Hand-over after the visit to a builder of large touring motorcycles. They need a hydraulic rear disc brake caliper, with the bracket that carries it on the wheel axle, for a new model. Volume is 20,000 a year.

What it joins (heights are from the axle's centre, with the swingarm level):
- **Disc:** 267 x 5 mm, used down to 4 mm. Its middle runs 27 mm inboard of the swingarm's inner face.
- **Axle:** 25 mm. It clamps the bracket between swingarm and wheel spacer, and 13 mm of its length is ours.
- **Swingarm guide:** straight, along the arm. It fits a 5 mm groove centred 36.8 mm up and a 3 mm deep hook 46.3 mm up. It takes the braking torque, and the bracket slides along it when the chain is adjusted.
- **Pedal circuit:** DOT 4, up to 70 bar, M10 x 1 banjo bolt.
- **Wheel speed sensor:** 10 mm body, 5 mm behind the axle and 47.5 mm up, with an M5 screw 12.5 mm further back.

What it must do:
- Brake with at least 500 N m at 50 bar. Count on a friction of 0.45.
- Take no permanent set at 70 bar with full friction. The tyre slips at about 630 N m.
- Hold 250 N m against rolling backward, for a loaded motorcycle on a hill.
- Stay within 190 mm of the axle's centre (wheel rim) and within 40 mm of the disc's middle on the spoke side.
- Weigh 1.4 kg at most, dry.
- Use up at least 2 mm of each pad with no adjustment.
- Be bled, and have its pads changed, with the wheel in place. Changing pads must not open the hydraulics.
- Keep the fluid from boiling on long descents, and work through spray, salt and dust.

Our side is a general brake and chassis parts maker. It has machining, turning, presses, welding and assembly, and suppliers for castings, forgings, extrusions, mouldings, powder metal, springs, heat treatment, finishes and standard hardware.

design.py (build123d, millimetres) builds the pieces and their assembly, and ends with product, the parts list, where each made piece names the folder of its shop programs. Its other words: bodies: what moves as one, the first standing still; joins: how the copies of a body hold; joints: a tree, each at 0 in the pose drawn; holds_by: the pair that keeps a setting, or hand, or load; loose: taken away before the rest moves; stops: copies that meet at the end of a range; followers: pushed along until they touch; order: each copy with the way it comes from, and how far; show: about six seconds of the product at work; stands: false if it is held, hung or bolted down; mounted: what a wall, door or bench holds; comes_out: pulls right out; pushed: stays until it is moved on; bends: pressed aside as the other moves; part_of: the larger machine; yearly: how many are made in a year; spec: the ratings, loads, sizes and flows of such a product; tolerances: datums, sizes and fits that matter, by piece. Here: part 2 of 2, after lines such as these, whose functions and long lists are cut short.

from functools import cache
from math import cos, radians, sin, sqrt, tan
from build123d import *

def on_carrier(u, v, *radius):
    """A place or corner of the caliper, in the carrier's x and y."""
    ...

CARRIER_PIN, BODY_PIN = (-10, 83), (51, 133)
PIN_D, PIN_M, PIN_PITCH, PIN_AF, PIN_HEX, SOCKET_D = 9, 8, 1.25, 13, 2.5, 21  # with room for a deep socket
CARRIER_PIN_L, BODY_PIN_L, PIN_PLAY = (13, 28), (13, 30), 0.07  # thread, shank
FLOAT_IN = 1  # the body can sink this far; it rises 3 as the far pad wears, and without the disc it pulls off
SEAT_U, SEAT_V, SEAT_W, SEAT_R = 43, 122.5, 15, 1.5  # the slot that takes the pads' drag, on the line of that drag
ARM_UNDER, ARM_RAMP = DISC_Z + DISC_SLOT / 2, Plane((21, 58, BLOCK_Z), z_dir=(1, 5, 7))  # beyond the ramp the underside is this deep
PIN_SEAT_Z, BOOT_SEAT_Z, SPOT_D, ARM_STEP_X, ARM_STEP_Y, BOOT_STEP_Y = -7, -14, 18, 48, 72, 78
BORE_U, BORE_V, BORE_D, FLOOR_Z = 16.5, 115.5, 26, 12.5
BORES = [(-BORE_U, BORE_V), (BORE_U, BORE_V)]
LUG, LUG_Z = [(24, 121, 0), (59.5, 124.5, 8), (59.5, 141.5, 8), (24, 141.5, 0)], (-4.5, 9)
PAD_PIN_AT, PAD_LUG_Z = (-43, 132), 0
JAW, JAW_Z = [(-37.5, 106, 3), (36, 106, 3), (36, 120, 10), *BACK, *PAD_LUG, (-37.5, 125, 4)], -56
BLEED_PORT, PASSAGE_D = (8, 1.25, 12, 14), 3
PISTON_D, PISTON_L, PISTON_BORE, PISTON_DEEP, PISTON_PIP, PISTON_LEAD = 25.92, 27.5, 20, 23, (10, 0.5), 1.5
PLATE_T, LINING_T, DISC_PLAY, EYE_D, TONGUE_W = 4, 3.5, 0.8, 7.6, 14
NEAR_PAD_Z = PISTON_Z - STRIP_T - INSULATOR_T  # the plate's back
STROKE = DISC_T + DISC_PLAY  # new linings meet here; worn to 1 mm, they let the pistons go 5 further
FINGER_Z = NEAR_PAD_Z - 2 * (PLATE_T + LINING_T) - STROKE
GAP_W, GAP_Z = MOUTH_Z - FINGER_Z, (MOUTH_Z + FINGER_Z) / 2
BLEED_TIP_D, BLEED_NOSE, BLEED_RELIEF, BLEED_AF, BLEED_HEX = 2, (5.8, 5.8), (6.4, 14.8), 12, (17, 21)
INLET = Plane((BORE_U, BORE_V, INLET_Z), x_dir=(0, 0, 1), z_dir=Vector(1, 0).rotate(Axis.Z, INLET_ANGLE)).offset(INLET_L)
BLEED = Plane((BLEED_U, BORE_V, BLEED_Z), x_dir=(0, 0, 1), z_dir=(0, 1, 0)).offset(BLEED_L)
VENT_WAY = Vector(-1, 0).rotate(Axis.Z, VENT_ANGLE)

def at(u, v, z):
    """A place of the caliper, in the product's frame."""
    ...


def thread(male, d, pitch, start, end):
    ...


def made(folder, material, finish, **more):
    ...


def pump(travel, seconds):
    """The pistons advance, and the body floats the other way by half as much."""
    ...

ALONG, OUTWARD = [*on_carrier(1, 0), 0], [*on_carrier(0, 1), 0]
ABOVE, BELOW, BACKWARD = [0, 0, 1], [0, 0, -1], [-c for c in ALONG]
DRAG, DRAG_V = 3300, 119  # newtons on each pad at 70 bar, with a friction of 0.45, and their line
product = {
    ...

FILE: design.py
    "pieces": {  # both castings are heat treated to T6
        "Carrier": made("carrier", "aluminium A357", "aluminium", threads=[
            thread(False, PIN_M, PIN_PITCH, (*on_carrier(*CARRIER_PIN), PIN_SEAT_Z), (*on_carrier(*CARRIER_PIN), ARM_UNDER))]),
        "Body": made("body", "aluminium A356", "#1c1d22 paint", threads=[
            thread(False, PIN_M, PIN_PITCH, (*BODY_PIN, LUG_Z[0]), (*BODY_PIN, LUG_Z[1])),
            thread(False, *BLEED_PORT[:2], BLEED.origin, BLEED.offset(-BLEED_PORT[2]).origin)]),
        "Piston": made("piston", "aluminium 6061-T6", "aluminium"),
        "Pressure seal": made("pressure_seal", "rubber EPDM", "black rubber"),
        "Dust seal": made("dust_seal", "rubber EPDM", "black rubber"),
        "Carrier pin": made("carrier_pin", "bolt steel 23MnB4", "blackened steel", threads=[
            thread(True, PIN_M, PIN_PITCH, (0, 0, -PIN_PITCH), (0, 0, -CARRIER_PIN_L[0]))]),
        "Body pin": made("body_pin", "bolt steel 23MnB4", "blackened steel", threads=[
            thread(True, PIN_M, PIN_PITCH, (0, 0, -PIN_PITCH), (0, 0, -BODY_PIN_L[0]))]),
        "Capped boot": made("capped_boot", "rubber EPDM", "black rubber"),
        "Short boot": made("short_boot", "rubber EPDM", "black rubber"),
        "Pad plate": made("pad_plate", "structural steel S355", "copper"),
        "Lining": made("lining", "sintered bronze", "bronze"),
        "Insulator": made("insulator", "phenolic laminate", "black plastic"),
        "Heat shim": made("heat_shim", "stainless spring steel 301", "stainless steel", flexible=True),
        "Pad pin": made("pad_pin", "bolt steel 23MnB4", "blackened steel"),
        "R-clip": {"bought": "R-clip 1.2 mm, for a 7 mm pin, stainless A2", "material": "stainless steel 304", "finish": "stainless steel", "grams": 0.4},
        "Pad spring": made("pad_spring", "stainless spring steel 301", "stainless steel", flexible=True),
        "Abutment clip": made("abutment_clip", "stainless spring steel 301", "stainless steel", flexible=True),
        "Bleed screw": made("bleed_screw", "free-cutting steel 11SMnPb30", "blackened steel", threads=[
            thread(True, *BLEED_PORT[:2], (0, 0, BLEED_NOSE[1]), (0, 0, BLEED_RELIEF[1]))]),
        "Bleed cap": made("bleed_cap", "rubber EPDM", "black rubber"),
        "Vent plug": {"bought": "ball expander sealing plug 4 x 4, 345 bar, stainless", "material": "stainless steel 304",
                      "finish": "stainless steel", "grams": 0.3},
    },
    "bodies": {  # each boot's lip stays with its pin while the bellows stretch
        "carrier": ["Carrier-1", "Carrier pin-1", "Abutment clip-1", "Short boot-1"],
        "caliper": ["Body-1", "Body pin-1", "Capped boot-1", "Pressure seal-1", "Pressure seal-2", "Dust seal-1", "Dust seal-2",
                    "Pad spring-1", "Vent plug-1"],
        "pad pin": ["Pad pin-1", "R-clip-1"],
        "piston 1": ["Piston-1"], "piston 2": ["Piston-2"],
        "near pad": ["Pad plate-1", "Lining-1", "Insulator-1", "Heat shim-1"], "far pad": ["Pad plate-2", "Lining-2"],
        "bleeder": ["Bleed screw-1"], "cap": ["Bleed cap-1"],
    },
    "joins": [["Lining-1", "Pad plate-1", "braze"], ["Lining-2", "Pad plate-2", "braze"],  # bonded in the furnace by the plate's copper
              ["Carrier pin-1", "Carrier-1", "glue"], ["Body pin-1", "Body-1", "glue"],  # threadlocker
              ["Abutment clip-1", "Carrier-1", "clamp"], ["Heat shim-1", "Pad plate-1", "clamp"],
              ["Pad spring-1", "Body-1", "snap"], ["R-clip-1", "Pad pin-1", "snap"], ["Vent plug-1", "Body-1", "press"]],
    "joints": [
        {"name": "float", "type": "slide", "on": "carrier", "moves": "caliper", "at": at(*BODY_PIN, BOOT_SEAT_Z), "axis": ABOVE,
         "range": [-FLOAT_IN, -JAW_Z], "comes_out": True, "holds_by": "load"},
        # the pistons' and pads' ranges are those with new linings and no disc
        *[{"name": f"piston {k}", "type": "slide", "on": "caliper", "moves": f"piston {k}", "at": at(*bore, 0), "axis": BELOW,
           "range": [0, STROKE], "holds_by": [f"Pressure seal-{k}", f"Piston-{k}"]} for k, bore in enumerate(BORES, 1)],
        {"name": "near pad", "type": "slide", "on": "caliper", "moves": "near pad", "at": at(0, BORE_V, NEAR_PAD_Z), "axis": BELOW,
         "range": [0, STROKE], "holds_by": ["Pad spring-1", "Pad plate-1"]},
        {"name": "far pad", "type": "slide", "on": "caliper", "moves": "far pad", "at": at(0, BORE_V, FINGER_Z), "axis": ABOVE,
         "range": [0, STROKE], "holds_by": ["Pad spring-1", "Pad plate-2"]},
        {"name": "pad pin", "type": "hinge", "on": "caliper", "moves": "pad pin", "at": at(*PAD_PIN_AT, GAP_Z), "axis": ABOVE},
        {"name": "bleed", "type": "screw", "on": "caliper", "moves": "bleeder", "at": at(*BLEED.origin), "axis": OUTWARD,
         "pitch": BLEED_PORT[1], "range": [0, 9 * 360], "comes_out": True},
        # the cap's lip is snapped into the nipple's neck, and is pulled off by hand
        {"name": "cap", "type": "slide", "on": "bleeder", "moves": "cap", "at": at(*BLEED.origin), "axis": OUTWARD, "range": [0, 12], "loose": True},
    ],
    "followers": [{"joint": "near pad", "between": ["Heat shim-1", "Piston-1", "Piston-2"], "pushed": True}],
    "bends": [["Short boot-1", "Body pin-1"]],  # the pin's collar takes the lip along, and draws the bellows out
    "stops": [{"joint": "float", "at": -FLOAT_IN, "between": ["Body pin-1", "Carrier-1"]},
              *[{"joint": f"piston {k}", "at": 0, "between": [f"Piston-{k}", "Body-1"]} for k in (1, 2)],
              {"joint": "near pad", "at": STROKE, "between": ["Lining-1", "Lining-2"]},
              {"joint": "far pad", "at": 0, "between": ["Pad plate-2", "Body-1"]},
              {"joint": "bleed", "at": 0, "between": ["Bleed screw-1", "Body-1"]}],
    "order": [
        {"group": "pad 1", "steps": [{"put": ["Pad plate-1"]}, {"put": ["Lining-1"], "from": BELOW, "travel": 10},
                                     {"put": ["Insulator-1"], "from": ABOVE, "travel": 10}, {"put": ["Heat shim-1"], "from": ABOVE, "travel": 10}]},
        {"group": "pad 2", "steps": [{"put": ["Pad plate-2"]}, {"put": ["Lining-2"], "from": ABOVE, "travel": 10}]},
        {"put": ["Carrier-1"]},
        {"put": ["Carrier pin-1"], "from": ABOVE, "travel": 20},
        {"put": ["Abutment clip-1"], "from": BACKWARD, "travel": 15},
        {"put": ["Short boot-1"], "from": ABOVE, "travel": 15},
        {"group": "caliper", "steps": [
            {"put": ["Body-1"]},
            {"put": ["Vent plug-1"], "from": [*on_carrier(VENT_WAY.X, VENT_WAY.Y), 0], "travel": 20},
            {"put": ["Pressure seal-1", "Pressure seal-2"], "from": BELOW, "travel": 45},
            {"put": ["Dust seal-1", "Dust seal-2"], "from": BELOW, "travel": 40},
            {"put": ["Piston-1", "Piston-2"], "from": BELOW, "travel": 65},
            {"put": ["Bleed screw-1"], "from": OUTWARD, "travel": 25},
            {"put": ["Bleed cap-1"], "from": OUTWARD, "travel": 15},
            {"put": ["Body pin-1"], "from": BELOW, "travel": 60},
            {"put": ["Capped boot-1"], "from": BELOW, "travel": 40},
            {"put": ["Pad spring-1"], "from": [-c for c in OUTWARD], "travel": 70}]},
        {"put": ["@caliper"], "from": ABOVE, "travel": 80},
        {"put": ["@pad 1"], "from": BACKWARD, "travel": 110},
        {"put": ["@pad 2"], "from": BACKWARD, "travel": 110},
        {"put": ["Pad pin-1"], "from": ABOVE, "travel": 75},
        {"put": ["R-clip-1"], "from": ALONG, "travel": 20},
    ],
    "tolerances": {  # the bores, and the face that runs in the seals
        "Body": {"features": [{"at": [u, v, 0], "d": BORE_D, "size": "H7"} for u, v in BORES]},
        "Piston": {"features": [{"at": [PISTON_D / 2, 0, PISTON_L / 2], "size": "h7", "ra": 0.2}]}},
    "spec": {
        "flows": [{"of": "brake fluid", "bar": 70, "in": at(*INLET.offset(-8).origin), "out": at(*BLEED.origin),
                   "open": {"bleed": 180}, "shut": {"bleed": 0}, "bore": 1}],
        # one piston's share: the fluid drives both alike, so the pad isn't tilted and gets twice this
        "work": [{"drive": "piston 1", "by": "fluid", "out": "near pad", "travel": STROKE, "newtons": 3500, "rated": 3700}],
        "loads": [{"in": "Body-1", "bar": 70}, {"on": "Carrier-1", "newtons": 2 * DRAG, "way": ALONG, "at": at(SEAT_U, SEAT_V, GAP_Z)},
                  # the lining spreads its drag over the plate, and the clamping force keeps the pad from tipping
                  {"on": "Pad plate-1", "newtons": DRAG, "way": ALONG, "at": at(0, DRAG_V, NEAR_PAD_Z - PLATE_T / 2)}],
        "mates": [["Body-1", "M10x1"], ["Carrier-1", "M5"]],
    },

    "show": [{"move": {"cap": 12}, "seconds": 0.6}, {"move": {"bleed": 180}, "seconds": 0.7}, {"move": {"bleed": 0}, "seconds": 0.7},
             {"move": {"cap": 0}, "seconds": 0.6}, pump(2.7, 1.2), pump(2.5, 0.4), pump(5.3, 1.2), pump(5.1, 0.4)],
}
